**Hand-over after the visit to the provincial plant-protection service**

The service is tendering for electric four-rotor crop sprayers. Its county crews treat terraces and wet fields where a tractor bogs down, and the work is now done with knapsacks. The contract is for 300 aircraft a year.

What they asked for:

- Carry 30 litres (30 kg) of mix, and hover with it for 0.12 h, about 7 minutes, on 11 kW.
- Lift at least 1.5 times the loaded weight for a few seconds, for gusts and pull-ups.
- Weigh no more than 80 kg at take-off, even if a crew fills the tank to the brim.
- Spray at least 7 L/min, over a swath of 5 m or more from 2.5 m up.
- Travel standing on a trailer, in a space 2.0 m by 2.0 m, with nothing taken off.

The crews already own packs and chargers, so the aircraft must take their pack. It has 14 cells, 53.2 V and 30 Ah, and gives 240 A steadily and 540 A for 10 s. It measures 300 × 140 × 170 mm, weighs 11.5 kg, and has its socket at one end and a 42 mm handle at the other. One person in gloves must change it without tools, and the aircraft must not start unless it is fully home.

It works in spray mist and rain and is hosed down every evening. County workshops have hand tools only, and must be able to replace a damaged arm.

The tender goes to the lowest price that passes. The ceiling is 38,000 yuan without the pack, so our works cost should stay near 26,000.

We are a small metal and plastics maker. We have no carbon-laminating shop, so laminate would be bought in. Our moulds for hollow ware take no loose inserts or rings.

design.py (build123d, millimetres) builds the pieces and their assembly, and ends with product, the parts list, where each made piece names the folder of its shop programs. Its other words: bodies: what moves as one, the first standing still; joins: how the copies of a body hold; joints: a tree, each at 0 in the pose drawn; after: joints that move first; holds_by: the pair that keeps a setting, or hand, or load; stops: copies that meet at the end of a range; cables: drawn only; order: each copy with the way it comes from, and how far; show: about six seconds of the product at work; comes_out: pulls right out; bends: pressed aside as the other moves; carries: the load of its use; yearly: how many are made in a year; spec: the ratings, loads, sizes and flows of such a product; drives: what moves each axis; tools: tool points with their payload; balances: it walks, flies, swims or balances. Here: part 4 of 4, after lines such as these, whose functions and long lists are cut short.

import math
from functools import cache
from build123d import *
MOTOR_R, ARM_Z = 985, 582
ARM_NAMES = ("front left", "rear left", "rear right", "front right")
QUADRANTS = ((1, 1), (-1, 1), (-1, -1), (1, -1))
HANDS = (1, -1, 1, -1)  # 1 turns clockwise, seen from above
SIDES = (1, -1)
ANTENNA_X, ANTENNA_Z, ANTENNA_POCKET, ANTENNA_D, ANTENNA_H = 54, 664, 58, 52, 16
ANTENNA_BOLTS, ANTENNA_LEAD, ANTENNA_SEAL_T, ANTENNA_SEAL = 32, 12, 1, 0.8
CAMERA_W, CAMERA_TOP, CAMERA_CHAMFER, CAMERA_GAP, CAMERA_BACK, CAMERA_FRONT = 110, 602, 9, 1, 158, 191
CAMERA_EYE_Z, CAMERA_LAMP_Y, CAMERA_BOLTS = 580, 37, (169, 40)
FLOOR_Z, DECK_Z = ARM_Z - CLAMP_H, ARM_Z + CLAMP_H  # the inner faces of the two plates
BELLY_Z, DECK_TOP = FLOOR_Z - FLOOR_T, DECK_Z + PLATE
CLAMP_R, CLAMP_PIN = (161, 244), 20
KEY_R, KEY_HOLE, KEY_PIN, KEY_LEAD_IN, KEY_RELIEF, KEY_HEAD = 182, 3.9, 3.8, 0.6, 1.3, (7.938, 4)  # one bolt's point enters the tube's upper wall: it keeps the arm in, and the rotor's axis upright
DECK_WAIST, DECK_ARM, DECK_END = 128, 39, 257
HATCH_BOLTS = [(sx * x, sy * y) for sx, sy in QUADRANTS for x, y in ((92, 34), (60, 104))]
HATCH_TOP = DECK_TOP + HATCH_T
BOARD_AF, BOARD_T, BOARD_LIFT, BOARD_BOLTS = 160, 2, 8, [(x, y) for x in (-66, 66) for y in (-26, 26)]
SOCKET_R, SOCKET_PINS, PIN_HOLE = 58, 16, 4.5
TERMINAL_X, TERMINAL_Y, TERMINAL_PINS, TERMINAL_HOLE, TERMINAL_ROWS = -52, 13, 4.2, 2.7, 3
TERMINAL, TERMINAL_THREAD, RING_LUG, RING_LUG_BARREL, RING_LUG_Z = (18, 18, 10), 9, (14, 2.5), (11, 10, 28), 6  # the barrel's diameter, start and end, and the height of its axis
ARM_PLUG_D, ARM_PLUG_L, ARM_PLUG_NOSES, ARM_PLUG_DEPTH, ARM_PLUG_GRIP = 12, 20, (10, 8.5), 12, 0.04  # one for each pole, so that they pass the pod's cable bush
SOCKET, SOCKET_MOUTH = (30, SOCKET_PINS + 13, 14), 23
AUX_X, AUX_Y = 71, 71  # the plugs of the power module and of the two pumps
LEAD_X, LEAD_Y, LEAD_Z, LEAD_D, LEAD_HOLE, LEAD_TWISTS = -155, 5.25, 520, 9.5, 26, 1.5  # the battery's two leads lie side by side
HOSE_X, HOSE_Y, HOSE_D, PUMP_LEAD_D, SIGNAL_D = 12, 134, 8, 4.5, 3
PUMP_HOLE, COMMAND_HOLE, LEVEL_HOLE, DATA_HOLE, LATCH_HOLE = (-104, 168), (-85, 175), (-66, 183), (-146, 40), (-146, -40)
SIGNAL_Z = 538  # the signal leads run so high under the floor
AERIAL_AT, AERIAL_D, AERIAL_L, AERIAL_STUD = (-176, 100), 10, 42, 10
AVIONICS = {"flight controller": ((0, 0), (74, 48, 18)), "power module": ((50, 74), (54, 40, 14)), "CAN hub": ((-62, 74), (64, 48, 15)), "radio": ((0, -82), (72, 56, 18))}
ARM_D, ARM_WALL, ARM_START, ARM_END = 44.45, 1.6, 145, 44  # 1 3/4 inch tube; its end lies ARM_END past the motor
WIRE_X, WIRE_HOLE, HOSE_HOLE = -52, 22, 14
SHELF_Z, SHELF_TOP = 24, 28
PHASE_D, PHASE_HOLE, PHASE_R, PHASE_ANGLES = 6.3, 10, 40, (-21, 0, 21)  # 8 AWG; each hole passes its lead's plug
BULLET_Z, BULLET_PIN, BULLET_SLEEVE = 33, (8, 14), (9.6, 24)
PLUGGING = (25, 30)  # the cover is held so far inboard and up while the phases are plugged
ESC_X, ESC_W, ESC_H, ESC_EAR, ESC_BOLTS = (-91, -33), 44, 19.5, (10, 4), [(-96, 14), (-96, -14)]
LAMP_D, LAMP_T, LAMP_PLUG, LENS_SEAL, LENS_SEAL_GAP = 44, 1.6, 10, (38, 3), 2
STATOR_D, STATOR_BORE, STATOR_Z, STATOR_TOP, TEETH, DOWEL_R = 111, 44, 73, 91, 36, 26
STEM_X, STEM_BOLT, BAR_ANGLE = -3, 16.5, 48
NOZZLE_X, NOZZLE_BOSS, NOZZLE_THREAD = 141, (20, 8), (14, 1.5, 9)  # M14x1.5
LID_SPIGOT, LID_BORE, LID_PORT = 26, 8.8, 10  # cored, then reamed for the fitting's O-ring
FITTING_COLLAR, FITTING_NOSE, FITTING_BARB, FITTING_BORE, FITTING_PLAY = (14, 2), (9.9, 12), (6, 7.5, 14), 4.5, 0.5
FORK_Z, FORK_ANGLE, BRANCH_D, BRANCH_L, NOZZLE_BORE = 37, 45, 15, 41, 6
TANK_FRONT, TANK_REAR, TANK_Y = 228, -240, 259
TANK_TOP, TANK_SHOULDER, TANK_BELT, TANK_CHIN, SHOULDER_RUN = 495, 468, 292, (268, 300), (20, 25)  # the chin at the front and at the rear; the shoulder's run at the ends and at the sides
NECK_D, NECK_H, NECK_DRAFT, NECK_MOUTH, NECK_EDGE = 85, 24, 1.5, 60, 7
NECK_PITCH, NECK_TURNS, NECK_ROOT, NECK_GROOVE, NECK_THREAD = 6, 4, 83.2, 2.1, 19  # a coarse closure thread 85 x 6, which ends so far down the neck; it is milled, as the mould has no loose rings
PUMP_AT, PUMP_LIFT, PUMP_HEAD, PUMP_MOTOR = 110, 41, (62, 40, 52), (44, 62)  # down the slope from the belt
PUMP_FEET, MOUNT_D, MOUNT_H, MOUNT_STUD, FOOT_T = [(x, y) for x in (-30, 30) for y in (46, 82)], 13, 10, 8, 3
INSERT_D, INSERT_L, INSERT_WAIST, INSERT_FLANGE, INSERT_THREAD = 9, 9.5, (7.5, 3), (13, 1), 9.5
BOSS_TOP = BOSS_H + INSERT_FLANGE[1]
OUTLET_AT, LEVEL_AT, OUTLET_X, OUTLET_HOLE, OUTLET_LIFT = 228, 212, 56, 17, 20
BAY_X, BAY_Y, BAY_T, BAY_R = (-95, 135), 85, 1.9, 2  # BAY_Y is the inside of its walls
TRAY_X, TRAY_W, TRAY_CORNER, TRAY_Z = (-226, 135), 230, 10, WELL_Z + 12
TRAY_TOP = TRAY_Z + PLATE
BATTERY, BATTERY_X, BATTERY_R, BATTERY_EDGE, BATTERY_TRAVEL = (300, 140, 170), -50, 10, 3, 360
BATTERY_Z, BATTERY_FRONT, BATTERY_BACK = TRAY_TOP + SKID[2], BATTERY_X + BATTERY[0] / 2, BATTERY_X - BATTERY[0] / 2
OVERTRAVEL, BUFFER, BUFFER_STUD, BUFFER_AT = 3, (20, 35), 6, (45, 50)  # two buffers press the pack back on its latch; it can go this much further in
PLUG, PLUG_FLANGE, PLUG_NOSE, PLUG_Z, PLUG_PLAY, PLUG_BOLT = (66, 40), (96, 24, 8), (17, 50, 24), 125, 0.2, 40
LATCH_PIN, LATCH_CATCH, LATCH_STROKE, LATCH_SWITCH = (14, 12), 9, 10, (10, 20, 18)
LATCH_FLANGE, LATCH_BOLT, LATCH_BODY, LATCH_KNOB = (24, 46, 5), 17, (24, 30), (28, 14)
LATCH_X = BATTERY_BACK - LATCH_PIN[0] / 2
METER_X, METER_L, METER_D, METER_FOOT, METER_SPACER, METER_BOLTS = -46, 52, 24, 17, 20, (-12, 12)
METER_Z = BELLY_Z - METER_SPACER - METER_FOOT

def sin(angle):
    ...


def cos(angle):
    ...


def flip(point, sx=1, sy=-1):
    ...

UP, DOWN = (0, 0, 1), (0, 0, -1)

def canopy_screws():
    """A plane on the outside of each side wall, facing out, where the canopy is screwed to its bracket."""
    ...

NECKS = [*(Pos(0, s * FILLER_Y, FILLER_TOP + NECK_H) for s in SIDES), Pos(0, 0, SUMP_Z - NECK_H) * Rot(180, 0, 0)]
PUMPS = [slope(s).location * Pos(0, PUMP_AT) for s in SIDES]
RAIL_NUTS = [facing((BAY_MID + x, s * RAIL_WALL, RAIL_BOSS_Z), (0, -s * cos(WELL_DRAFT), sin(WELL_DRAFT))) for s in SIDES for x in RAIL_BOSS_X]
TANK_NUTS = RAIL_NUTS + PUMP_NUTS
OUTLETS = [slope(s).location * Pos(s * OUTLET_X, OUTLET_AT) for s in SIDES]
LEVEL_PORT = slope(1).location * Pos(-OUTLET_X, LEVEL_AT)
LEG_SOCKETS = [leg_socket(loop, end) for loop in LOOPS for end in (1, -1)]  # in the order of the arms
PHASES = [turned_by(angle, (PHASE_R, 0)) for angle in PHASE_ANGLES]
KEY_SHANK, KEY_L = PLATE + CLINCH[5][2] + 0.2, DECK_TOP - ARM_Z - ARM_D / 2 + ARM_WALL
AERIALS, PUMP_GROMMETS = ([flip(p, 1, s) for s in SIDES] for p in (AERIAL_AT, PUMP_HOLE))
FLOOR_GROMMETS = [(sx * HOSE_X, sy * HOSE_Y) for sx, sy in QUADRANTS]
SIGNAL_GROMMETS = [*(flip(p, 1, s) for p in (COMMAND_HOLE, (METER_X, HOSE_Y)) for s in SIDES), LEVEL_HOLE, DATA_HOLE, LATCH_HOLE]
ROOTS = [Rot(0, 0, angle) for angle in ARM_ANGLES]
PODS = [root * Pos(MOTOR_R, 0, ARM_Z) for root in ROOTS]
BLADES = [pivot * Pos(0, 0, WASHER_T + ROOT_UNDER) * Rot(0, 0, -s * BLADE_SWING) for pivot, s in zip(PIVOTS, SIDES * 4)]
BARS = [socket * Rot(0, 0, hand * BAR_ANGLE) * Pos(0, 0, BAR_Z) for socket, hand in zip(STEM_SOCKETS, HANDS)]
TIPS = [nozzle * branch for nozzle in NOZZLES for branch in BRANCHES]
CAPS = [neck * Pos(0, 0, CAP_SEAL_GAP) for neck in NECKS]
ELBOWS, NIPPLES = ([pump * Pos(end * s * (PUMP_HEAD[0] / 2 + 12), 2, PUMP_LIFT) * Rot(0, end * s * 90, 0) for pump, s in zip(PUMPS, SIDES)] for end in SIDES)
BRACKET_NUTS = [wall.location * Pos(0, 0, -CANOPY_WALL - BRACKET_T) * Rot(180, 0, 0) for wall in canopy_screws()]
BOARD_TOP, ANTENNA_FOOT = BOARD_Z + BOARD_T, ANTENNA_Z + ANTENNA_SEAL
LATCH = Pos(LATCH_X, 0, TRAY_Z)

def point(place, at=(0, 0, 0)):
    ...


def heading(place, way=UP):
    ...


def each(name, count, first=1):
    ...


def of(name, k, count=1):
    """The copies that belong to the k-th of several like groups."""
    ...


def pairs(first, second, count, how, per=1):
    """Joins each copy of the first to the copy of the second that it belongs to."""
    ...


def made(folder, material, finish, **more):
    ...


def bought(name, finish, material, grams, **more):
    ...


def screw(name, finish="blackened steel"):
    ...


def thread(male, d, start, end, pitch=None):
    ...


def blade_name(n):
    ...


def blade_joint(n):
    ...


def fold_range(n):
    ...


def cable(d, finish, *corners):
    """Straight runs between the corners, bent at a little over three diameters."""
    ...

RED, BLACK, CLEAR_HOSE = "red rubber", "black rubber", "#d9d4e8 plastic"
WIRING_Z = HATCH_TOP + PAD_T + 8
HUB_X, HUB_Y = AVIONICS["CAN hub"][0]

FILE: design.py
def arm_cables(k):
    """At the root the hose lies over the two leads; on its way out it sinks between them."""
    root, pod, hand, (sx, sy) = ROOTS[k] * Pos(0, 0, ARM_Z), PODS[k], HANDS[k], QUADRANTS[k]
    esc, plug, tail, crossed = SHELF_TOP + 3, BOARD_TOP + SOCKET[2] / 2 - ARM_Z, SOCKET_R + SOCKET_MOUTH + ARM_PLUG_L, 2 * CLAMP_R[1]
    leads = [
        cable(6.3, colour, *(point(root, at) for at in ((tail, 8 * s, plug), (KEY_R, 8 * s, plug), (crossed, 9 * s, 3))), point(pod, (-130, 9 * s, 3)), point(pod, (-90, 4 * s, 3)), point(pod, (WIRE_X + 2, 4 * s, 3)), point(pod, (WIRE_X + 2, 4 * s, esc)))
        for s, colour in zip(SIDES, (RED, BLACK))
    ]
    y, over = HUB_Y - 5.5 + 5.5 * sx * sy, WIRING_Z + 9
    if sx > 0:
        down = (66 + 6 * sy, 10)
        deck = [(HUB_X + 32, y, WIRING_Z), (HUB_X + 46, y, WIRING_Z), (8, 39 + 4 * sy, over), (down[0], 39 + 4 * sy, over), (*down, over)]
    else:
        down = (-70, 10 * sy)
        deck = [(HUB_X - 32, y, WIRING_Z), (-119 + 5 * sy, y, WIRING_Z), (-119 + 5 * sy, down[1], WIRING_Z), (*down, WIRING_Z)]
    signal = cable(4, BLACK, *deck, (*down, DECK_Z - 12), point(root, (ARM_START - 22, -11 * hand, 9)), point(pod, (-140, -10 * hand, 11)), point(pod, (-90, 0, 11)), point(pod, (WIRE_X - 6, 0, 11)), point(pod, (WIRE_X - 6, 0, esc)))
    tee, inner, z = (sx * HOSE_X, sy * HOSE_Y), (ARM_START - 26) * cos(45), ARM_Z + 10
    in_arm = [point(root, (KEY_R, 0, 10)), point(root, (crossed, 0, -10)), point(pod, (-130, 0, -10)), point(pod, (STEM_X, 0, 1)), point(BARS[k], (0, 0, LID_SPIGOT + FITTING_COLLAR[1]))]
    hose = cable(HOSE_D, CLEAR_HOSE, (*tee, METER_Z + 19), (*tee, z), (tee[0], sy * inner, z), (sx * inner, sy * inner, z), *in_arm)
    lamp = cable(2.5, BLACK, point(pod, (WIRE_X + 7.5, 0, esc)), point(pod, (WIRE_X + 7.5, 0, LAMP_PLUG)), point(pod, (ARM_END, 0, LAMP_PLUG)))
    bullet = ESC_X[1] + BULLET_SLEEVE[1]
    phases = [cable(PHASE_D, BLACK, point(pod, (bullet, y, BULLET_Z)), point(pod, (x, y, BULLET_Z - 3)), point(pod, (x, y, STATOR_Z - 4))) for x, y in PHASES]
    return [*leads, signal, hose, lamp, *phases]


def tank_cables(n):
    s, pump = SIDES[n], PUMPS[n]
    side = lambda *corners: [flip(c, 1, s) for c in corners]
    port = point(NIPPLES[n], (0, 0, 15))
    riser = cable(12, CLEAR_HOSE, port, (-92, port[1], port[2]), *side((-112, TANK_Y + 12, TANK_BELT), (-132, TANK_Y + 12, 480), (-140, 240, 536), (-140, HOSE_Y, METER_Z), (METER_X - METER_L / 2, HOSE_Y, METER_Z)))
    mouth, outlet = ELBOWS[n] * Pos(0, 18, 12), OUTLETS[n] * Pos(0, -24, OUTLET_LIFT)
    suction = cable(10, CLEAR_HOSE, point(mouth), point(mouth, (0, 14, 0)), point(outlet, (0, -14, 0)), point(outlet))
    motor_end = PUMP_HEAD[1] - 8 + PUMP_MOTOR[1]

    def down_the_back(hole, shift, *end):
        """From a grommet in the floor plate over the tank's rear wall to the funnel."""
        return [*side((*hole, 535), (-146, 160 + shift, 538), (-180, 159 + shift, TANK_TOP + 12), (TANK_REAR - 5, 158 + shift, TANK_TOP + 10), (TANK_REAR - 5, 158 + shift, TANK_CHIN[1] - 12), (-92, 76 + shift, 124)), *end]

    tail = lambda x: (point(pump, (-s * 32, motor_end + 22, PUMP_LIFT + x)), point(pump, (0, motor_end + 22, PUMP_LIFT + x)), point(pump, (0, motor_end, PUMP_LIFT + x)))
    power = cable(PUMP_LEAD_D, BLACK, *side((0, AUX_Y, BOARD_TOP), *((*at, DECK_Z - 12) for at in ((0, AUX_Y), (0, 154), (-70, 154), PUMP_HOLE))), *down_the_back(PUMP_HOLE, -2.5, *tail(8)))
    to_deck = [(HUB_X - 11, HUB_Y + 24, WIRING_Z), (HUB_X - 11, 140, WIRING_Z)] if s > 0 else [(-37, 0, WIRING_Z), (-70, 0, WIRING_Z), (-70, -140, WIRING_Z)]
    control = cable(SIGNAL_D, BLACK, *to_deck, *side((*COMMAND_HOLE, WIRING_Z - 2)), *down_the_back(COMMAND_HOLE, 2.5, *tail(14)))
    to_meter = [(HUB_X + 11, HUB_Y + 24, WIRING_Z), (HUB_X + 11, 116, WIRING_Z)] if s > 0 else [(-37, -11, WIRING_Z), (-60, -11, WIRING_Z), (-60, -100, WIRING_Z)]
    meter = cable(SIGNAL_D, BLACK, *to_meter, *side((METER_X, HOSE_Y, WIRING_Z), (METER_X, HOSE_Y, METER_Z + METER_FOOT)))
    sensor = point(LEVEL_PORT, (0, 0, 14))
    level = cable(SIGNAL_D, BLACK, (HUB_X, HUB_Y + 24, WIRING_Z), (HUB_X, 136, WIRING_Z), (*LEVEL_HOLE, WIRING_Z - 8), *down_the_back(LEVEL_HOLE, 6.5), point(LEVEL_PORT, (0, 0, 30)), sensor)
    return [riser, suction, power, control, meter, *([level] if s > 0 else [])]


PLUG_EXIT = ((BATTERY_FRONT + BAY_X[1]) / 2, BATTERY_Z + PLUG_Z + PLUG[1] / 2)


def battery_lead(s, colour):
    """Plus and minus lie side by side, and are twisted where they pass under the compass."""
    z, (x, top), y, bend = BOARD_TOP + TERMINAL[2] + RING_LUG_Z, PLUG_EXIT, s * LEAD_Y, 3.1 * LEAD_D
    lug = TERMINAL_X - RING_LUG_BARREL[2]
    start, end, quarters = LEAD_X + bend, x - bend, round(4 * LEAD_TWISTS)
    rear = cable(LEAD_D, colour, (lug, s * TERMINAL_Y, z), (lug - 10, s * TERMINAL_Y, z), (LEAD_X, y, z + 12), (LEAD_X, y, LEAD_Z), (start + 1, y, LEAD_Z))
    twist = []
    for k in range(1, quarters):
        way = Vector((end - start) / (2 * math.pi * LEAD_TWISTS), -y * sin(90 * k), y * cos(90 * k)).normalized()
        twist.append(["frame", [round(v, 2) for v in (start + (end - start) * k / quarters, y * cos(90 * k), LEAD_Z + y * sin(90 * k))], [round(v, 4) for v in way]])
    y *= cos(90 * quarters)
    front = cable(LEAD_D, colour, (end - 1, y, LEAD_Z), (x, y, LEAD_Z), (x, y, top))
    return {**rear, "through": [*rear["through"][:-1], *twist, *front["through"][1:]]}


def bay_cables():
    z, front, (px, py) = WIRING_Z, DECK_WAIST + 12, AVIONICS["power module"][0]
    (x, top), (dx, dy), radio, low = PLUG_EXIT, DATA_HOLE, AVIONICS["radio"][0][1], HATCH_TOP + 3.5
    switch, beside, behind = TRAY_Z - LATCH_BODY[1] + LATCH_SWITCH[2] / 2, -TRAY_W / 2 - 6, BAY_X[0] - 4
    to_aerials = [[(-36, radio + 11, z), (-46, radio + 11, z), (-60, -56, low), (-84, -34, low), (-84, 26, low), (-120, 48, low)], [(-36, radio, z), (-46, radio, z), (-64, -76, low), (-110, -62, low)]]
    return [
        *(battery_lead(s, colour) for s, colour in zip(SIDES, (RED, BLACK))),
        cable(SIGNAL_D, BLACK, (x, 20, top), (x, 20, SIGNAL_Z), (dx, dy, SIGNAL_Z), (dx, dy, z - 2), (-124, HUB_Y + 11, z), (HUB_X - 32, HUB_Y + 11, z)),  # the pack's CAN
        cable(SIGNAL_D, BLACK, (LATCH_X, -LATCH_SWITCH[1], switch), (LATCH_X, beside, switch), (behind, beside, TRAY_TOP + 20), (behind, beside, SIGNAL_Z), (behind, LATCH_HOLE[1], SIGNAL_Z), (*LATCH_HOLE, SIGNAL_Z), (*LATCH_HOLE, z), (-90, -40, z + 5), (-40, -40, z + 5), (-11, -40, z), (-11, -24, z)),  # the latch's switch
        *(cable(2.5, BLACK, *way, (*at, low), (*at, BELLY_Z + AERIAL_STUD)) for way, at in zip(to_aerials, AERIALS)),  # coaxial
        cable(4, RED, (AUX_X, 0, BOARD_TOP), (AUX_X, 0, z + 26), (px + 46, py, z + 26), (px + 46, py, z), (px + 27, py, z)),
        cable(3, BLACK, (px, py - 20, z), (px, 11, z), (37, 11, z)),
        cable(3, BLACK, (px - 27, py + 11, z), (HUB_X + 32, HUB_Y + 11, z)),
        cable(3, RED, (px + 11, py - 20, z), (px + 11, 44, z), (px + 16, 28, z), (px + 16, 10, z + 8), (px + 16, -40, z + 8), (px + 8, -71, z), (36, -71, z)),  # 12 V to the radio, which feeds the camera
        cable(3, BLACK, (-37, 11, z), (HUB_X, 11, z), (HUB_X, HUB_Y - 24, z)),
        cable(3, BLACK, (0, -24, z), (0, AVIONICS["radio"][0][1] + 28, z)),
        cable(3, BLACK, (ANTENNA_X, 0, ANTENNA_FOOT), (ANTENNA_X, 0, z + 30), (ANTENNA_X, -66, z + 26), (82, -66, z + 14), (82, -22, z + 2), (62, 0, z), (37, 0, z)),  # slack to lift the canopy
        cable(4, BLACK, (CAMERA_BACK, 0, CAMERA_EYE_Z), (front, 0, CAMERA_EYE_Z), (front, 0, z), (103, radio, z), (36, radio, z)),
    ]


def put(names, way=None, travel=30, **more):
    names = [names] if isinstance(names, str) else names
    return {"put": names, **({"from": list(way), "travel": travel} if way else {}), **more}


def aside(name, steps, way, travel, **more):
    """Builds a group on the bench, then puts it in."""
    return [{"group": name, "steps": steps}, put("@" + name, way, travel, **more)]

def arm_steps(k):
    name, pod, bar = ARM_NAMES[k], PODS[k], BARS[k]
    out, back, left, right = (heading(pod, way) for way in ((1, 0, 0), (-1, 0, 0), (0, 1, 0), (0, -1, 0)))
    one = lambda piece, *args, count=1: put(of(piece, k, count), *args)
    bearing = lambda n: [f"Bearing outer ring-{2 * k + n}", f"Bearing inner ring-{2 * k + n}"]
    rotor = [one("Motor bell"), one("Magnet ring", DOWN, 40), one("Motor shaft", UP, 70), one("Balance putty", DOWN, 15)]  # balanced on its shaft to ISO 21940 G 6.3, 13 g mm
    motor = [
        one("Stator carrier"), put(bearing(1), DOWN, 20), one("Bearing spacer", UP, 40), one("Bearing spring", UP, 20), put(bearing(2), UP, 20), one("Stator dowel", UP), one("Stator", UP, 40),
        *aside(f"{name} bell", rotor, UP, 60), one("Retainer", DOWN), one("Retainer screw", DOWN),
        one("Controller cover", DOWN), one("Motor screw", DOWN, 40, count=4), one("Phase grommet", DOWN, count=3),
    ]
    spray = [one("Bar lid"), one("Spray bar", DOWN, 50), one("Stem", UP, 50), one("Nozzle body", DOWN, 20, count=2)]
    for n in range(4 * k, 4 * k + 4):
        way = heading(TIPS[n])
        spray += [put(f"Nozzle tip-{n + 1}", way, 15), put(f"Nozzle cap-{n + 1}", way, 35, turn={"at": point(TIPS[n]), "axis": way, "angle": 90})]
    pins, (inboard, up) = of("Locating pin", k, 4), PLUGGING
    socket = [put(of("Stem socket", k) + of("Stem spigot", k)), one("Stem sleeve", DOWN, 160)]
    return [
        one("Pod base"), one("Arm tube", back, 130), put(pins[0::2], left, 15), put(pins[1::2], right, 15), one("Pinch screw", left, 30, count=2), one("Arm collar", back, 160), one("Arm bush", back, 15),
        one("Cable bush", UP, 15), one("Hose bush", DOWN, 25), one("Speed controller", UP), one("Controller screw", UP, count=2), one("Thermal pad", UP), one("Cover gasket", UP),
        one("Phase plug", out, 16, count=3),  # on the motor's leads, which reach them while the cover is held up and inboard
        {"group": f"{name} motor", "steps": motor}, put(f"@{name} motor", path=[[0, 0, 4], heading(pod, (-inboard, 0, up - 4))]), one("Cover screw", DOWN, 20, count=6),
        one("Lamp board", out), one("Lens seal", out), one("Lens", out, 20), one("Lens screw", out, 15, count=2),
        *aside(f"{name} socket", socket, DOWN, 30), one("Socket screw", DOWN, count=2),
        *aside(f"{name} fitting", [one("Bar fitting"), one("Fitting seal", DOWN, 10)], DOWN, 30),  # pushed into the hose, which is then drawn back; the bar plugs on to it
        *aside(f"{name} spray bar", spray, DOWN, 130),
        one("Stem screw", heading(bar, (1, 0, 0)), 15), one("Bar screw", heading(bar, (-1, 0, 0)), 15),
    ]


def propeller_steps(k):
    """Blades are weighed about their pivots and paired; the heavier one's tip is sanded until they agree within 0.1 %. Each pair stays with its hub, on which it is balanced to 35 g mm."""
    washers = of("Friction washer", k, 4)
    bushed = lambda n: [put(blade_name(n)), put(f"Blade bearing-{n + 1}", UP, 15)]
    blades = [step for n in (2 * k, 2 * k + 1) for step in aside(blade_joint(n), bushed(n), UP, 30)]
    return [
        put(of("Propeller hub", k), UP), put(of("Hub screw", k, 4), UP), put(washers[0::2], UP), *blades, put(washers[1::2], UP),
        put(of("Hub strap", k), UP), put(of("Pivot bush", k, 2), UP), put(of("Pivot screw", k, 2), UP), put(of("Strap screw", k, 2), UP),
    ]


def tray_steps():
    latch = ["Latch body-1", "Latch pin-1"]
    return [
        put("Tray-1"), put(each("Tray nut", 10), DOWN, 10), put(each("Battery skid", 2), UP), put(each("Battery guide", 2), UP), put(each("Tray screw", 6), UP),
        put(latch, DOWN), put(each("Latch screw", 2), UP),
    ]


def bay_steps():
    steps = [put("Bulkhead-1"), put(each("Bay nut", 3, 5), (0, -1, 0), 10), put(each("Bay nut", 3, 8), (0, 1, 0), 10), put(each("Bulkhead nut", 4), (1, 0, 0), 10), put(each("Battery buffer", 2), (-1, 0, 0))]
    for n, s in enumerate(SIDES):
        wall = [put(f"Bay wall-{n + 1}"), put(of("Bay nut", n, 2), DOWN, 10)]
        rail = [put(f"Tank rail-{n + 1}"), put(of("Tank post", n, 2), UP), put(each("Post screw", 2, 5 + 2 * n), DOWN)]
        steps += [*aside(f"bay wall {n + 1}", wall, (0, s, 0), 30), put(each("Bay screw", 3, 5 + 3 * n), (0, s, 0))]
        steps += [*([put(each("Bay tie", 2), (0, -1, 0))] if s > 0 else []), *aside(f"rail {n + 1}", rail, (0, s, 0), 30), put([f"Tie screw-{n + 1}", f"Tie screw-{n + 3}"], (0, s, 0))]
    return steps


def tank_steps():
    steps = [put("Tank-1"), *(put([f"Tank boss-{n}", f"Tank nut-{n}"], heading(place), 20) for n, place in enumerate(TANK_NUTS, 1))]
    for n, pump in enumerate(PUMPS):
        way = heading(pump)
        steps += [put(f"Tank bush-{n + 1}", way, 15), put(f"Tank outlet-{n + 1}", way), put(of("Pump mount", n, 4), way)]
        steps += [put(f"Pump-{n + 1}", way), put(of("Pump screw", n, 4), way), put(f"Pump elbow-{n + 1}", heading(ELBOWS[n]), 20), put(f"Pump nipple-{n + 1}", heading(NIPPLES[n]), 20)]
    return [
        *steps, put("Tank bush-3", heading(LEVEL_PORT), 15), put("Level sensor-1", heading(LEVEL_PORT)), *aside("drain cap", [put("Tank cap-3"), put("Drain seal-1", UP)], DOWN, NECK_H, lead=NECK_PITCH, at=point(CAPS[2])),
        *aside("bay", bay_steps(), UP, 250), *(put(of("Rail screw", n, 4), heading(RAIL_NUTS[4 * n]), 15) for n in range(2)),
        *aside("tray", tray_steps(), (-1, 0, 0), 390), put(each("Hanger screw", 4), UP),
    ]


def clamp_steps(first, way):
    """Eight clamp halves get their pins, which then hold them to their plate."""
    pins = lambda n: [put(f"Root clamp-{n + 1}"), put(of("Clamp pin", n, 2), [-v for v in way], 10)]
    return [step for n in range(first, first + 8) for step in aside(f"clamp {n + 1}", pins(n), way, 10)]


def loop_steps(n):
    steps = [put(f"Landing loop-{n + 1}")]
    for k in (2 * n, 2 * n + 1):
        foot = [put(of("Leg shoe", k)), put(of("Leg socket", k), DOWN)]
        steps += [*aside(f"{ARM_NAMES[k]} leg socket", foot, heading(LEG_SOCKETS[k], DOWN), 45), put(of("Leg bolt", k), heading(LEG_SOCKETS[k], (0, 1, 0)), 45), put(of("Leg nut", k), heading(LEG_SOCKETS[k], (0, -1, 0)), 15)]
    return steps


def assembly_order():
    order = [put("Lower plate-1"), put(each("Frame nut", 8) + each("Bracket nut", 8, 5), DOWN), put(each("Frame nut", 4, 9) + each("Bay cover nut", 4) + each("Floor grommet", 4), UP), put("Skirt seal-1", in_place="wound")]
    order += [put(each("Frame web", 4), UP), put(each("Web screw", 16), DOWN)]
    for k in range(4):
        order += aside(f"{ARM_NAMES[k]} bracket", [put(of("Canopy bracket", k)), put(of("Bracket nut", k), heading(BRACKET_NUTS[k]), 10)], UP, 30)
    board = [put("Distribution board-1"), put(each("Arm socket", 4) + each("Battery terminal", 2), UP)]
    order += [put(each("Bracket screw", 8), UP), put(each("Board standoff", 4), UP), put(each("Board screw", 4), DOWN), *aside("board", board, UP, 40), put(each("Board screw", 4, 5), UP)]
    order += [put("Camera-1", UP, 60), put(each("Headlamp", 2), (1, 0, 0)), put(each("Camera screw", 2), DOWN), put("Camera seal-1", UP, 50), put(each("Radio aerial", 2), DOWN), put(each("Aerial nut", 2), UP)]
    order += [put("Bay cover-1", DOWN, 70), put(each("Bay cover screw", 4), DOWN, 15)]
    order += [put(each("Flowmeter screw", 4), UP, 35), put(each("Flowmeter spacer", 4), DOWN, 60), put(each("Flowmeter", 2), DOWN, 45), put(each("Hose tee", 2), (1, 0, 0), 15)]
    # The tank stands in a nest until the legs are on. The clamps' bolts stay slack until the arms are in
    order += [*aside("tank", tank_steps(), DOWN, 100), put(each("Post screw", 4) + each("Bay screw", 4), UP)]
    # The battery's plug goes in and comes out through the empty bay, with its leads and their lugs on it. Each slit grommet follows its lead
    order += [put("Battery plug-1", (-1, 0, 0), BATTERY_TRAVEL), put(each("Plug screw", 2), (-1, 0, 0)), put(each("Lead lug", 2), UP), put(each("Lug screw", 2), UP)]
    order += [put(["Lead grip-1", *each("Pump lead grommet", 2), *each("Signal grommet", len(SIGNAL_GROMMETS))], UP), *clamp_steps(0, UP)]
    deck = [put("Upper plate-1"), put(each("Frame nut", 4, 13) + each("Hatch nut", len(HATCH_BOLTS)), DOWN, 10), *clamp_steps(8, DOWN)]
    order += [*aside("deck", deck, UP, 60), put(each("Frame bolt", 8), UP, 75), put(each("Web screw", 16, 17), UP)]
    for n, s in enumerate(SIDES):
        order += [*aside(f"{'left' if s > 0 else 'right'} loop", loop_steps(n), (0, s, 0), 260), put(each("Frame bolt", 4, 9 + 4 * n), UP, 75), put(of("Shoe screw", n, 2), DOWN, 15)]
    # An arm slides in along its axis up to the webs, and is turned until its key bolt enters; to take it off, unplug it, undo that bolt and slacken its four clamp bolts
    for k in range(4):
        unplug = [heading(ROOTS[k], move) for move in ((ARM_PLUG_DEPTH, 0, 0), (0, 0, 22), (-45, 0, 0), (0, 0, 50))]  # through the hatch
        order += [*aside(f"{ARM_NAMES[k]} arm", arm_steps(k), heading(ROOTS[k], (1, 0, 0)), 160), put(of("Key bolt", k), UP, 15), put(of("Arm plug", k) + of("Arm return plug", k), path=unplug)]
    canopy = [put("Canopy-1"), put("Antenna seal-1", UP), put("Antenna-1", UP), put(each("Antenna screw", 2), DOWN)]
    avionics = [put("Hatch lid-1"), put(each("Damping pad", 4), UP), put(["Flight controller-1", "Power module-1", "CAN hub-1", "Radio-1"], UP)]
    order += [*aside("avionics", avionics, UP, 40), put(each("Hatch screw", len(HATCH_BOLTS)), UP), *aside("canopy", canopy, UP, 120)]
    order += [put(f"Canopy screw-{k + 1}", tuple(wall.z_dir), 15) for k, wall in enumerate(canopy_screws())]
    for k in range(4):
        order += propeller_steps(k)
    order += [put(each("Filler strainer", 2), UP, 85)]
    for n in (1, 2):
        order += aside(f"filler cap {n}", [put(f"Tank cap-{n}"), put(f"Vent valve-{n}", DOWN, 15), put(f"Cap seal-{n}", DOWN)], UP, NECK_H, lead=NECK_PITCH, at=point(CAPS[n - 1]))
    return [*order, put("Battery-1", (-1, 0, 0), BATTERY_TRAVEL, aside={"Latch pin-1": [0, 0, -LATCH_STROKE]})]


ALLOY, GREEN, DARK, PLASTIC = "aluminium 6061-T6", "#4fdc3c paint", "#1c1c1e anodised aluminium", "#1c1c1e plastic"
ROTOR_PIECES = {"Motor bell": 1, "Magnet ring": 1, "Balance putty": 1, "Motor shaft": 1, "Bearing inner ring": 2, "Bearing spacer": 1, "Retainer": 1, "Retainer screw": 1, "Propeller hub": 1, "Hub screw": 4, "Hub strap": 1, "Strap screw": 2, "Pivot bush": 2, "Pivot screw": 2, "Friction washer": 4}
LATCH_UNIT = "flange-mounted spring latch with bevelled pin and pull knob, 10 mm stroke, 15 N, with sealed position switch"
BOSS_UNIT = "spin-weld boss 34 x 12, polyethylene, with blind stainless M5 insert"
ROTORS = [f"{name} rotor" for name in ARM_NAMES]
CAP_BODIES = {"left filler cap": ["Tank cap-1", "Vent valve-1", "Cap seal-1"], "right filler cap": ["Tank cap-2", "Vent valve-2", "Cap seal-2"], "drain cap": ["Tank cap-3", "Drain seal-1"]}

product = {
    "name": "30 litre crop-spraying quadcopter",
    "yearly": 300,
    "pieces": {  # every screw in metal is set with medium thread locker
        "Lower plate": made("lower_plate", ALLOY, DARK),
        "Upper plate": made("upper_plate", ALLOY, DARK),
        "Skirt seal": bought("self-adhesive EPDM foam strip 3 x 3", BLACK, "foam", 5),
        "Root clamp": made("root_clamp", ALLOY, DARK),
        "Frame bolt": screw("ISO4762 M5x60"),
        "Frame nut": {"bought": "CLINCH M5"},
        "Clamp pin": bought("slotted spring pin 3 x 8, ISO 8752", "stainless steel", "stainless spring steel 301", 0.3),
        "Frame web": made("frame_web", ALLOY, DARK),
        "Web screw": screw("ISO7380 M4x10"),
        "Hatch lid": made("hatch_lid", ALLOY, DARK),
        "Hatch nut": {"bought": "CLINCH M3"},
        "Hatch screw": screw("ISO7380 M3x6"),
        "Key bolt": made("key_bolt", "stainless steel 303", "stainless steel", threads=[thread(True, 5, (0, 0, -KEY_RELIEF), (0, 0, -KEY_SHANK))]),
        "Floor grommet": bought("sealing grommet IP67 for 8 mm hose, 14 mm hole", BLACK, "rubber EPDM", 1),
        "Pump lead grommet": bought("slit sealing grommet IP65 for 4.5 mm cable, 14 mm hole", BLACK, "rubber EPDM", 1.2),
        "Signal grommet": bought("slit sealing grommet IP65 for 3 mm cable, 14 mm hole", BLACK, "rubber EPDM", 1.2),
        "Lead grip": bought("split sealing strain relief grommet for two 9.5 mm cables, 26 mm hole", BLACK, "rubber EPDM", 3),
        "Radio aerial": bought("2.4 GHz stub antenna, IP67, M6 bulkhead stud with seal", PLASTIC, "ABS", 8, threads=[thread(True, 6, (0, 0, 0), (0, 0, AERIAL_STUD))]),
        "Aerial nut": screw("ISO4035 M6"),
        "Canopy bracket": made("canopy_bracket", "aluminium 5052-H32", "aluminium"),
        "Bracket screw": screw("ISO7380 M3x8"),
        "Bracket nut": {"bought": "CLINCH M3"},
        "Canopy": made("canopy", "ASA", "#4fdc3c plastic"),
        "Canopy screw": screw("ISO7380 M3x6", GREEN),
        "Antenna": bought("GNSS receiver with compass, 52 mm puck, CAN, 5 V 0.5 W", PLASTIC, "ABS", 45, threads=[thread(False, 3, (0, s * ANTENNA_BOLTS / 2, 0), (0, s * ANTENNA_BOLTS / 2, 6)) for s in SIDES]),
        "Antenna seal": made("antenna_seal", "rubber EPDM", BLACK),
        "Antenna screw": screw("ISO7380 M3x8"),
        "Camera": bought("FPV camera with two LED lamps, IP67, 12 V 8 W", PLASTIC, "ABS", 130, threads=[thread(False, 3, (*flip(CAMERA_BOLTS, 1, s), FLOOR_Z), (*flip(CAMERA_BOLTS, 1, s), FLOOR_Z + 7)) for s in SIDES]),
        "Camera seal": bought("self-adhesive EPDM foam strip 7 x 1.5", BLACK, "foam", 0.5),
        "Headlamp": bought("LED collimator lens 16 mm", "#b9bcc0 plastic", "acrylic", 1),
        "Camera screw": screw("ISO7380 M3x8"),
        "Distribution board": made("distribution_board", "FR4", "#14502a plastic"),  # varnished after soldering, with its contacts masked
        "Board standoff": bought("round standoff M3 x 8, female both ends", "aluminium", ALLOY, 0.5, threads=[thread(False, 3, (0, 0, 0), (0, 0, BOARD_LIFT))]),
        "Board screw": screw("ISO7380 M3x6"),
        "Arm socket": bought("keyed two-pole board socket 150 A, right angle", "#f0b400 plastic", "PA6", 14),
        "Arm plug": bought("single-pole cable plug 150 A, 8 AWG, 10 mm nose", "red plastic", "PA6", 7),
        "Arm return plug": bought("single-pole cable plug 150 A, 8 AWG, 8.5 mm nose", "black plastic", "PA6", 7),
        "Battery terminal": bought("9-pin board power terminal 350 A, 600 A for 10 s, tapped M6", "tin", "copper", 28, threads=[thread(False, 6, (0, 0, TERMINAL[2]), (0, 0, TERMINAL[2] - TERMINAL_THREAD))]),
        "Lead lug": bought("crimped ring terminal M6, 4 AWG, with insulating boot", "tin", "copper", 11),
        "Lug screw": screw("ISO7380 M6x10"),
        "Damping pad": bought("double-sided foam mounting pad 48 x 36", "#505050 plastic", "foam", 1),
        "Flight controller": bought("agricultural flight controller with lost-link landing, tilt cut-off, speed and height limits, 5 V 3 W", "#3c3f44 paint", ALLOY, 90),
        "Power module": bought("power module 14S to 12 V 3 A and 5 V 3 A", PLASTIC, "ABS", 45),
        "CAN hub": bought("CAN hub, 12 ports, 12 V 1 W", PLASTIC, "ABS", 50),
        "Radio": bought("control and video radio with fan, 12 V 6 W", PLASTIC, ALLOY, 110),
        "Landing loop": made("landing_loop", ALLOY, DARK),
        "Leg socket": made("leg_socket", "mild steel S235", "#1c1c1e paint"),
        "Leg shoe": made("leg_shoe", "structural steel S355", "#1c1c1e paint"),
        "Shoe screw": screw("ISO7380 M5x10"),
        "Leg bolt": screw("ISO7380 M5x35"),
        "Leg nut": screw("ISO7040 M5"),
        "Tank": made("tank", "HDPE", "#f4f4f4 plastic"),
        "Tank boss": bought(BOSS_UNIT, "#f4f4f4 plastic", "HDPE", 4.5),
        "Tank nut": bought(BOSS_UNIT, "stainless steel", "stainless steel 316", 4, threads=[thread(False, 5, (0, 0, BOSS_TOP), (0, 0, BOSS_TOP - INSERT_THREAD))]),
        "Tank cap": made("tank_cap", "PP", "#8fd8ec plastic"),
        "Cap seal": made("cap_seal", "foam", BLACK),  # closed-cell fluororubber sponge, which a hand can squeeze
        "Drain seal": made("drain_seal", "foam", BLACK),  # the same sponge; it also blanks the cap's vent
        "Filler strainer": bought("filler strainer basket 59 mm, 30 mesh", "white plastic", "PP", 14),
        "Vent valve": bought("duckbill vent valve 5 mm", "#8fd8ec plastic", "silicone", 0.4),
        "Tank bush": bought("tank fitting bush 17 x 12", BLACK, "rubber FKM", 2),
        "Tank outlet": bought("tank outlet elbow 10 mm with 50 mesh filter", "white plastic", "PP", 6),
        "Level sensor": bought("optical tank-empty sensor, 5 V 0.1 W", "white plastic", "PP", 8),
        "Pump mount": bought("rubber mount 13 x 10, M5 male and female", BLACK, "rubber NR", 6, threads=[thread(True, 5, (0, 0, 0), (0, 0, -MOUNT_STUD)), thread(False, 5, (0, 0, MOUNT_H), (0, 0, MOUNT_H - 6.5))]),
        "Pump": bought("brushless diaphragm pump with driver, 14S 60 W, 4 L/min at 3 bar", PLASTIC, "PA6-GF30", 390),
        "Pump screw": screw("ISO7380 M5x8"),
        "Pump elbow": bought("stem elbow 8 mm to 10 mm hose", "#c8c8d4 plastic", "acetal (POM)", 5),
        "Pump nipple": bought("stem fitting 8 mm to 12 mm hose, with clamping nut", "#c8c8d4 plastic", "acetal (POM)", 4),
        "Tray": made("tray", "aluminium 5052-H32", "#38383a paint"),
        "Battery skid": bought("self-adhesive nylon glide strip 20 x 1.5", PLASTIC, "PA6", 11),
        "Battery guide": made("battery_guide", "acetal (POM)", PLASTIC),
        "Tray nut": {"bought": "CLINCH M5"},
        "Tray screw": screw("ISO7380 M5x25"),
        "Latch body": bought(LATCH_UNIT, "blackened steel", "stainless steel 303", 45, threads=[thread(False, 4, (0, s * LATCH_BOLT, 0), (0, s * LATCH_BOLT, -LATCH_FLANGE[2])) for s in SIDES]),
        "Latch pin": bought(LATCH_UNIT, "stainless steel", "stainless steel 303", 40),
        "Latch screw": screw("ISO10642 M4x8"),
        "Bay wall": made("bay_wall", "aluminium 5052-H32", "#38383a paint"),
        "Bulkhead": made("bulkhead", "aluminium 5052-H32", "#38383a paint"),
        "Bay tie": made("bay_tie", ALLOY, DARK),
        "Bay nut": {"bought": "CLINCH M5"},
        "Bay screw": screw("ISO7380 M5x8"),
        "Bulkhead nut": {"bought": "CLINCH M5"},
        "Tank rail": made("tank_rail", "aluminium 5052-H32", "#38383a paint"),
        "Rail screw": screw("ISO7380 M5x10"),
        "Tie screw": screw("ISO7380 M5x16"),
        "Hanger screw": screw("ISO7380 M5x8"),
        "Tank post": made("tank_post", ALLOY, DARK),
        "Post screw": screw("ISO7380 M5x12"),
        "Flowmeter": bought("turbine flowmeter 0.3 to 6 L/min, 12 mm push-in, 5 V 0.1 W", PLASTIC, "acetal (POM)", 40, threads=[thread(False, 3, (x, 0, METER_FOOT), (x, 0, METER_FOOT - 9)) for x in METER_BOLTS]),
        "Flowmeter spacer": bought("round spacer 6 x 3.2 x 20", DARK, ALLOY, 1.1),
        "Flowmeter screw": screw("ISO4762 M3x30"),
        "Hose tee": bought("push-in branch tee, 12 mm stem to 2 x 8 mm", PLASTIC, "acetal (POM)", 12),
        "Bay cover": made("bay_cover", "ASA", "#262628 plastic"),
        "Bay cover screw": screw("ISO7380 M3x8"),
        "Bay cover nut": {"bought": "CLINCH M3"},
        "Battery": bought("plug-in lithium polymer battery pack 14S 53.2 V 30 Ah 240 A, 540 A for 10 s, in a hard case with handle, switch, fuse, protection, thermistor and CAN", "#141416 plastic", "PC-ABS", 11500),
        "Battery plug": bought("floating blind-mate battery connector 350 A, 600 A for 10 s, with pre-charge and CAN contacts", "#55575a plastic", "PA6", 150),
        "Plug screw": screw("ISO4762 M5x12"),
        "Battery buffer": bought("cellular polyurethane buffer 20 x 35, M5 stud, 15 N/mm", "#c8a850 plastic", "foam", 8, threads=[thread(True, 5, (0, 0, 0), (0, 0, -BUFFER_STUD))]),
        "Arm tube": made("arm_tube", ALLOY, DARK),
        "Arm bush": bought("flanged nylon bush 38 x 41.3 x 12", PLASTIC, "PA6", 3),
        "Arm collar": made("arm_collar", "foam", BLACK),
        "Pod base": made("pod_base", ALLOY, GREEN),
        "Pinch screw": screw("ISO7380 M5x20", GREEN),
        "Locating pin": screw("ISO2338 3x6"),
        "Cable bush": bought("flanged nylon bush 20 x 22 x 9", PLASTIC, "PA6", 0.8),
        "Hose bush": bought("flanged nylon bush 12 x 14 x 17", PLASTIC, "PA6", 1),
        "Speed controller": bought("potted FOC speed controller 14S, 120 A, 200 A peak, CAN, 12 V lamp output", "#2a2c30 paint", ALLOY, 140),
        "Controller screw": screw("ISO7380 M3x8"),
        "Thermal pad": bought("self-adhesive thermal gap pad 32 x 38 x 2", "#7f9bc0 plastic", "rubber", 6),
        "Cover gasket": made("cover_gasket", "rubber NBR", "#3a9a2c plastic"),
        "Controller cover": made("controller_cover", ALLOY, GREEN),
        "Cover screw": screw("ISO4762 M4x12"),
        "Phase grommet": bought("slit sealing grommet IP65 for 6.3 mm cable, 10 mm hole", BLACK, "silicone", 0.5),
        "Phase plug": bought("sleeved bullet plug 8 mm, 200 A, 8 AWG", "black plastic", "brass C360", 6),
        "Stator carrier": made("stator_carrier", ALLOY, GREEN),
        "Motor screw": screw("ISO4762 M5x12"),
        "Stator dowel": {"bought": "ISO2338 3x10"},
        "Stator": bought("frameless outrunner motor 111 x 18, 36N42P, 100 rpm/V, 53 V 6200 W", "copper", "electrical steel M270-35A", 720),
        "Bearing outer ring": {"bought": "BEARING 6002"},
        "Bearing inner ring": {"bought": "BEARING 6002"},
        "Bearing spacer": made("bearing_spacer", "stainless steel 303", "stainless steel"),
        "Bearing spring": bought("wave spring washer 31.5 x 26.5 for bearing 6002, free 3.6, 80 N at 2", "stainless steel", "stainless spring steel 301", 0.8),
        "Motor shaft": made("motor_shaft", "stainless steel 303", "stainless steel"),
        "Retainer": made("retainer", "stainless steel 303", "stainless steel"),
        "Retainer screw": screw("ISO7380 M6x16"),  # carries lift, and no drive torque
        "Motor bell": made("motor_bell", ALLOY, GREEN),
        "Magnet ring": bought("frameless outrunner motor 111 x 18, 36N42P, 100 rpm/V, 53 V 6200 W", "blackened steel", "mild steel S235", 330),
        "Balance putty": bought("epoxy balancing compound", "#2f5fc0 plastic", "resin", 0.3),
        "Propeller hub": made("propeller_hub", "aluminium 7075-T6", DARK),
        "Hub screw": screw("ISO4762 M4x12"),
        "Hub strap": made("hub_strap", ALLOY, DARK),
        "Strap screw": screw("ISO7380 M3x10"),
        "Pivot bush": made("pivot_bush", "stainless steel 420", "blackened steel"),
        "Pivot screw": screw("ISO10642 M5x30"),
        "Friction washer": bought("glass-filled PTFE thrust washer 10.2 x 19 x 1", PLASTIC, "PTFE", 0.4),
        "Blade CW": made("blade_cw", "PA6-GF30", "#303032 plastic"),
        "Blade CCW": made("blade_ccw", "PA6-GF30", "#303032 plastic"),
        "Blade bearing": bought("steel-backed PTFE plain bush 10 x 12 x 15, ISO 3547", "tin", "mild steel S235", 3.8),
        "Lamp board": made("lamp_board", "FR4", "white plastic"),
        "Lens seal": made("lens_seal", "foam", BLACK),
        "Lens": made("lens", "PC", "#4f9ea6 clear plastic"),
        "Lens screw": screw("ISO7380 M3x10"),
        "Stem socket": made("stem_socket", ALLOY, DARK),
        "Stem sleeve": made("stem_sleeve", "rubber EPDM", BLACK),
        "Stem spigot": made("stem_spigot", ALLOY, DARK),
        "Socket screw": screw("ISO4762 M4x16"),
        "Stem": made("stem", ALLOY, DARK),
        "Stem screw": screw("ISO4762 M3x5"),
        "Bar screw": screw("ISO7380 M3x5"),
        "Spray bar": made("spray_bar", "PA6-GF30", PLASTIC),
        "Bar lid": made("bar_lid", "PA6-GF30", PLASTIC),
        "Bar fitting": bought("plug-in hose nipple, 6 mm barb, 10 mm stem with O-ring groove", "stainless steel", "stainless steel 316", 9),
        "Fitting seal": bought("O-ring 7 x 1.5", BLACK, "rubber FKM", 0.1),
        "Nozzle body": bought("twin nozzle body with anti-drip valve, swivel shank M14x1.5 with seal", PLASTIC, "acetal (POM)", 30, threads=[thread(True, NOZZLE_THREAD[0], (0, 0, 0), (0, 0, NOZZLE_THREAD[2]), NOZZLE_THREAD[1])]),
        "Nozzle tip": bought("flat fan spray tip 110-015, 0.6 L/min at 3 bar", "#2c2436 plastic", "acetal (POM)", 1.5),
        "Nozzle cap": bought("quarter-turn nozzle cap with gasket", "#9448e0 plastic", "acetal (POM)", 7),
    },
    "bodies": {
        "frame": ["Lower plate-1"],
        **{rotor: [copy for name, count in ROTOR_PIECES.items() for copy in of(name, k, count)] for k, rotor in enumerate(ROTORS)},
        **{blade_joint(n): [blade_name(n), f"Blade bearing-{n + 1}"] for n in range(8)},
        "battery": ["Battery-1"],
        "battery latch": ["Latch pin-1"],
        **CAP_BODIES,
    },
    "joins": [
        ["Skirt seal-1", "Lower plate-1", "glue"],
        *([nut, "Lower plate-1" if n < 12 else "Upper plate-1", "press"] for n, nut in enumerate(each("Frame nut", 16))),
        *pairs("Hatch nut", "Upper plate", len(HATCH_BOLTS), "press", len(HATCH_BOLTS)),
        ["Lead grip-1", "Lower plate-1", "snap"],
        *pairs("Pump lead grommet", "Lower plate", 2, "snap", 2),
        *pairs("Signal grommet", "Lower plate", len(SIGNAL_GROMMETS), "snap", len(SIGNAL_GROMMETS)),
        ["Camera seal-1", "Camera-1", "glue"],
        *pairs("Clamp pin", "Root clamp", 32, "press", 2),
        *([pin, "Lower plate-1" if n < 16 else "Upper plate-1", "press"] for n, pin in enumerate(each("Clamp pin", 32))),
        *pairs("Floor grommet", "Lower plate", len(FLOOR_GROMMETS), "snap", len(FLOOR_GROMMETS)),
        *pairs("Bracket nut", "Canopy bracket", 4, "press"),
        *([nut, "Lower plate-1", "press"] for nut in each("Bracket nut", 8, 5)),
        *([f"Root clamp-{n + 1}", f"Arm tube-{n % 8 // 2 + 1}", "clamp"] for n in range(16)),
        *pairs("Headlamp", "Camera", 2, "press", 2),  # the camera is sold with them fitted
        *pairs("Arm socket", "Distribution board", 4, "solder", 4),
        *pairs("Battery terminal", "Distribution board", 2, "solder", 2),
        *pairs("Arm plug", "Arm socket", 4, "press"),  # held by its sprung contacts, and pulled by hand
        *pairs("Arm return plug", "Arm socket", 4, "press"),  # likewise
        *pairs("Damping pad", "Hatch lid", 4, "glue", 4),
        *([f"{name}-1", f"Damping pad-{n + 1}", "glue"] for n, name in enumerate(("Flight controller", "Power module", "CAN hub", "Radio"))),
        *pairs("Leg socket", "Leg shoe", 4, "weld"),  # TIG, all round
        *pairs("Tank boss", "Tank", len(TANK_NUTS), "weld", len(TANK_NUTS)),  # spin weld
        *pairs("Filler strainer", "Tank", 2, "rests", 2),
        *pairs("Vent valve", "Tank cap", 2, "snap"),
        *pairs("Tank bush", "Tank", 3, "snap", 3),
        *pairs("Cap seal", "Tank cap", 2, "press"),
        ["Drain seal-1", "Tank cap-3", "press"],
        *pairs("Tank outlet", "Tank bush", 2, "press"),
        ["Level sensor-1", "Tank bush-3", "press"],
        *pairs("Pump elbow", "Pump", 2, "press"),  # a push-in collet with its O-ring
        *pairs("Pump nipple", "Pump", 2, "press"),  # a push-in collet with its O-ring
        *pairs("Hose tee", "Flowmeter", 2, "press"),  # a push-in collet with its O-ring
        *pairs("Battery skid", "Tray", 2, "glue", 2),
        *pairs("Tray nut", "Tray", 10, "press", 10),
        *pairs("Bay nut", "Bay wall", 4, "press", 2),
        *([nut, "Bulkhead-1", "press"] for nut in each("Bay nut", 6, 5)),
        *pairs("Bulkhead nut", "Bulkhead", 4, "press", 4),
        *pairs("Bay cover nut", "Lower plate", 4, "press", 4),
        *pairs("Arm collar", "Arm tube", 4, "press"),
        *pairs("Arm bush", "Arm tube", 4, "press"),
        *pairs("Pod base", "Arm tube", 4, "clamp"),
        *pairs("Locating pin", "Pod base", 16, "press", 4),
        *pairs("Thermal pad", "Speed controller", 4, "glue"),
        *pairs("Phase grommet", "Controller cover", 12, "snap", 3),
        *pairs("Phase plug", "Speed controller", 12, "press", 3),  # held by its sprung contact, and pulled by hand
        *pairs("Stator dowel", "Stator carrier", 4, "press"),
        *pairs("Stator", "Stator carrier", 4, "glue"),
        *([f"Bearing outer ring-{2 * k + 1}", f"Stator carrier-{k + 1}", "press"] for k in range(4)),
        *([f"Blade bearing-{n + 1}", blade_name(n), "press"] for n in range(8)),
        *pairs("Magnet ring", "Motor bell", 4, "glue"),
        *pairs("Balance putty", "Motor bell", 4, "glue"),
        *(join for core in ("Stem socket", "Stem spigot") for join in pairs("Stem sleeve", core, 4, "overmould")),  # vulcanised on
        *pairs("Lamp board", "Arm tube", 4, "glue"),  # bedded in silicone, which also seals the arm
        *pairs("Bar lid", "Spray bar", 4, "weld"),  # ultrasonic, a shear joint; each bar is leak-tested at 6 bar
        *pairs("Stem", "Bar lid", 4, "glue"),  # epoxy; stem and bar are changed as one
        *pairs("Nozzle cap", "Nozzle body", 16, "snap", 2),  # a quarter-turn bayonet
    ],
    "joints": [
        *({"name": rotor, "type": "hinge", "on": "frame", "moves": rotor, "at": point(PODS[k], (0, 0, STATOR_Z)), "axis": [0, 0, -HANDS[k]]} for k, rotor in enumerate(ROTORS)),
        *({"name": blade_joint(n), "type": "hinge", "on": ROTORS[n // 2], "moves": blade_joint(n), "at": point(BLADES[n]), "axis": [0, 0, -HANDS[n // 2]], "range": fold_range(n), "holds_by": [f"Friction washer-{2 * n + 2}", blade_name(n)]} for n in range(8)),
        {"name": "battery latch", "type": "slide", "on": "frame", "moves": "battery latch", "at": point(LATCH), "axis": list(DOWN), "range": [0, LATCH_STROKE], "holds_by": ["Latch body-1", "Latch pin-1"]},
        {"name": "battery", "type": "slide", "on": "frame", "moves": "battery", "at": [BATTERY_X, 0, BATTERY_Z], "axis": [-1, 0, 0], "range": [-OVERTRAVEL, BATTERY_TRAVEL], "after": {"battery latch": LATCH_STROKE}, "comes_out": True},
        *({"name": cap, "type": "screw", "on": "frame", "moves": cap, "at": point(place), "axis": heading(place), "pitch": NECK_PITCH, "range": [0, 900], "comes_out": True, "holds_by": [parts[-1], "Tank-1"]} for (cap, parts), place in zip(CAP_BODIES.items(), CAPS)),
    ],
    "stops": [
        *({"joint": blade_joint(n), "at": end, "between": [blade_name(n), f"Propeller hub-{n // 2 + 1}"]} for n in range(8) for end in fold_range(n)),
        *({"joint": "battery latch", "at": end, "between": ["Latch pin-1", "Latch body-1"]} for end in (0, LATCH_STROKE)),
        {"joint": "battery", "at": -OVERTRAVEL, "between": ["Battery-1", "Battery guide-1"]},
    ],
    "bends": [[buffer, "Battery-1"] for buffer in each("Battery buffer", 2)],
    # Direct drive, 0.095 N m/A. Hover at 72 kg: 2650 rpm, 8 N m, 85 A a phase. Full thrust is 300 N at 3450 rpm; the drive is sized for 330 N: 15.2 N m, 160 A a phase
    "drives": [{"joint": rotor, "by": [f"Stator-{k + 1}", f"Magnet ring-{k + 1}"], "rated": 9, "peak": 17, "speed": 3450 * 6, "brake": False} for k, rotor in enumerate(ROTORS)],

    "tools": [{"on": "Tank-1", "at": [0, 0, 250], "payload_kg": 30}],  # the rated fill; brim-full it holds 33.9 L, and the aircraft then hovers on 8.4 N m and 224 A
    "carries": [{"on": ["Tank-1"], "newtons": 300}],
    "balances": True,
    # Rails
    #   53.2 V, 207 A in hover and 510 A for 10 s: battery with its switch and fuse, blind-mate plug, twisted 4 AWG silicone leads, screwed ring lugs, distribution board
    #   53.2 V, 51 A in hover and 126 A for 10 s, to each speed controller: two keyed arm plugs, 8 AWG pair in the arm
    #   53.2 V, 1.2 A to each pump and 0.6 A to the power module, each through its own fuse on the board, which breaks 1500 A
    #   12 V 3 A and 5 V 3 A from the power module: CAN hub, radio, camera, flight controller, antenna and sensors
    #   12 V 0.1 A from each speed controller to its lamp board
    # The pack reports current, cell voltages and temperature to the hub by CAN, through its plug; the radio has a coaxial lead to each aerial
    # Each rotor: three 8 AWG phase leads with bullet plugs from its speed controller, which is sensorless, brakes electrically and takes CAN from the hub
    # Each pump has its own driver, a two-core supply lead and a command lead; flowmeters and level sensor go to the hub or the flight controller
    # Signal and auxiliary cables are multi-core, and end in the units' keyed sockets; their small plugs are left out
    # The latch's switch goes to the flight controller: the aircraft doesn't arm until the pin is up behind the pack
    # Stop: the radio's motor-stop command disarms rotors and pumps; the pack's switch, or drawing the pack back, cuts every rail
    # On a lost link the flight controller stops the pumps, lands and disarms by itself. It keeps to 7 m/s and to 10 m above the start, and disarms past 60 degrees of tilt
    # Liquid: outlet filter, pump, 12 mm riser, flowmeter, tee, one 8 mm hose through arm and stem, plug-in fitting, spray bar, 16 tips: 8 L/min at 2.1 bar
    "cables": [*bay_cables(), *(c for k in range(4) for c in arm_cables(k)), *(c for n in range(2) for c in tank_cables(n))],
    "order": assembly_order(),
    "show": [
        {"move": {blade_joint(n): -80 for n in range(8)}, "seconds": 0.8},
        {"move": {blade_joint(n): 30 for n in range(8)}, "seconds": 0.8},
        {"move": {blade_joint(n): 0 for n in range(8)}, "seconds": 0.4},
        {"light": True, "seconds": 0.4},
        {"move": {rotor: 360 for rotor in ROTORS}, "seconds": 1.2},
        {"move": {rotor: 2880 for rotor in ROTORS}, "seconds": 3, "steady": True},
    ],
    "spec": {
        "grams": 38000,
        "volts": 53.2,
        "watts": 11000,
        "run_hours": 0.12,
        "flows": [
            {"of": "water", "bar": 0, "in": point(NECKS[0], (0, 0, -10)), "out": point(OUTLETS[0], (0, -22, OUTLET_LIFT)), "bore": 5},
            {"of": "water", "bar": 3, "in": point(BARS[0]), "out": point(TIPS[0], (0, 0, BRANCH_L + 4)), "bore": 4},
        ],
        "loads": [{"on": "Propeller hub-1", "newtons": 330, "way": [0, 0, 1]}],  # full thrust of one rotor, and a tenth more
    },
}
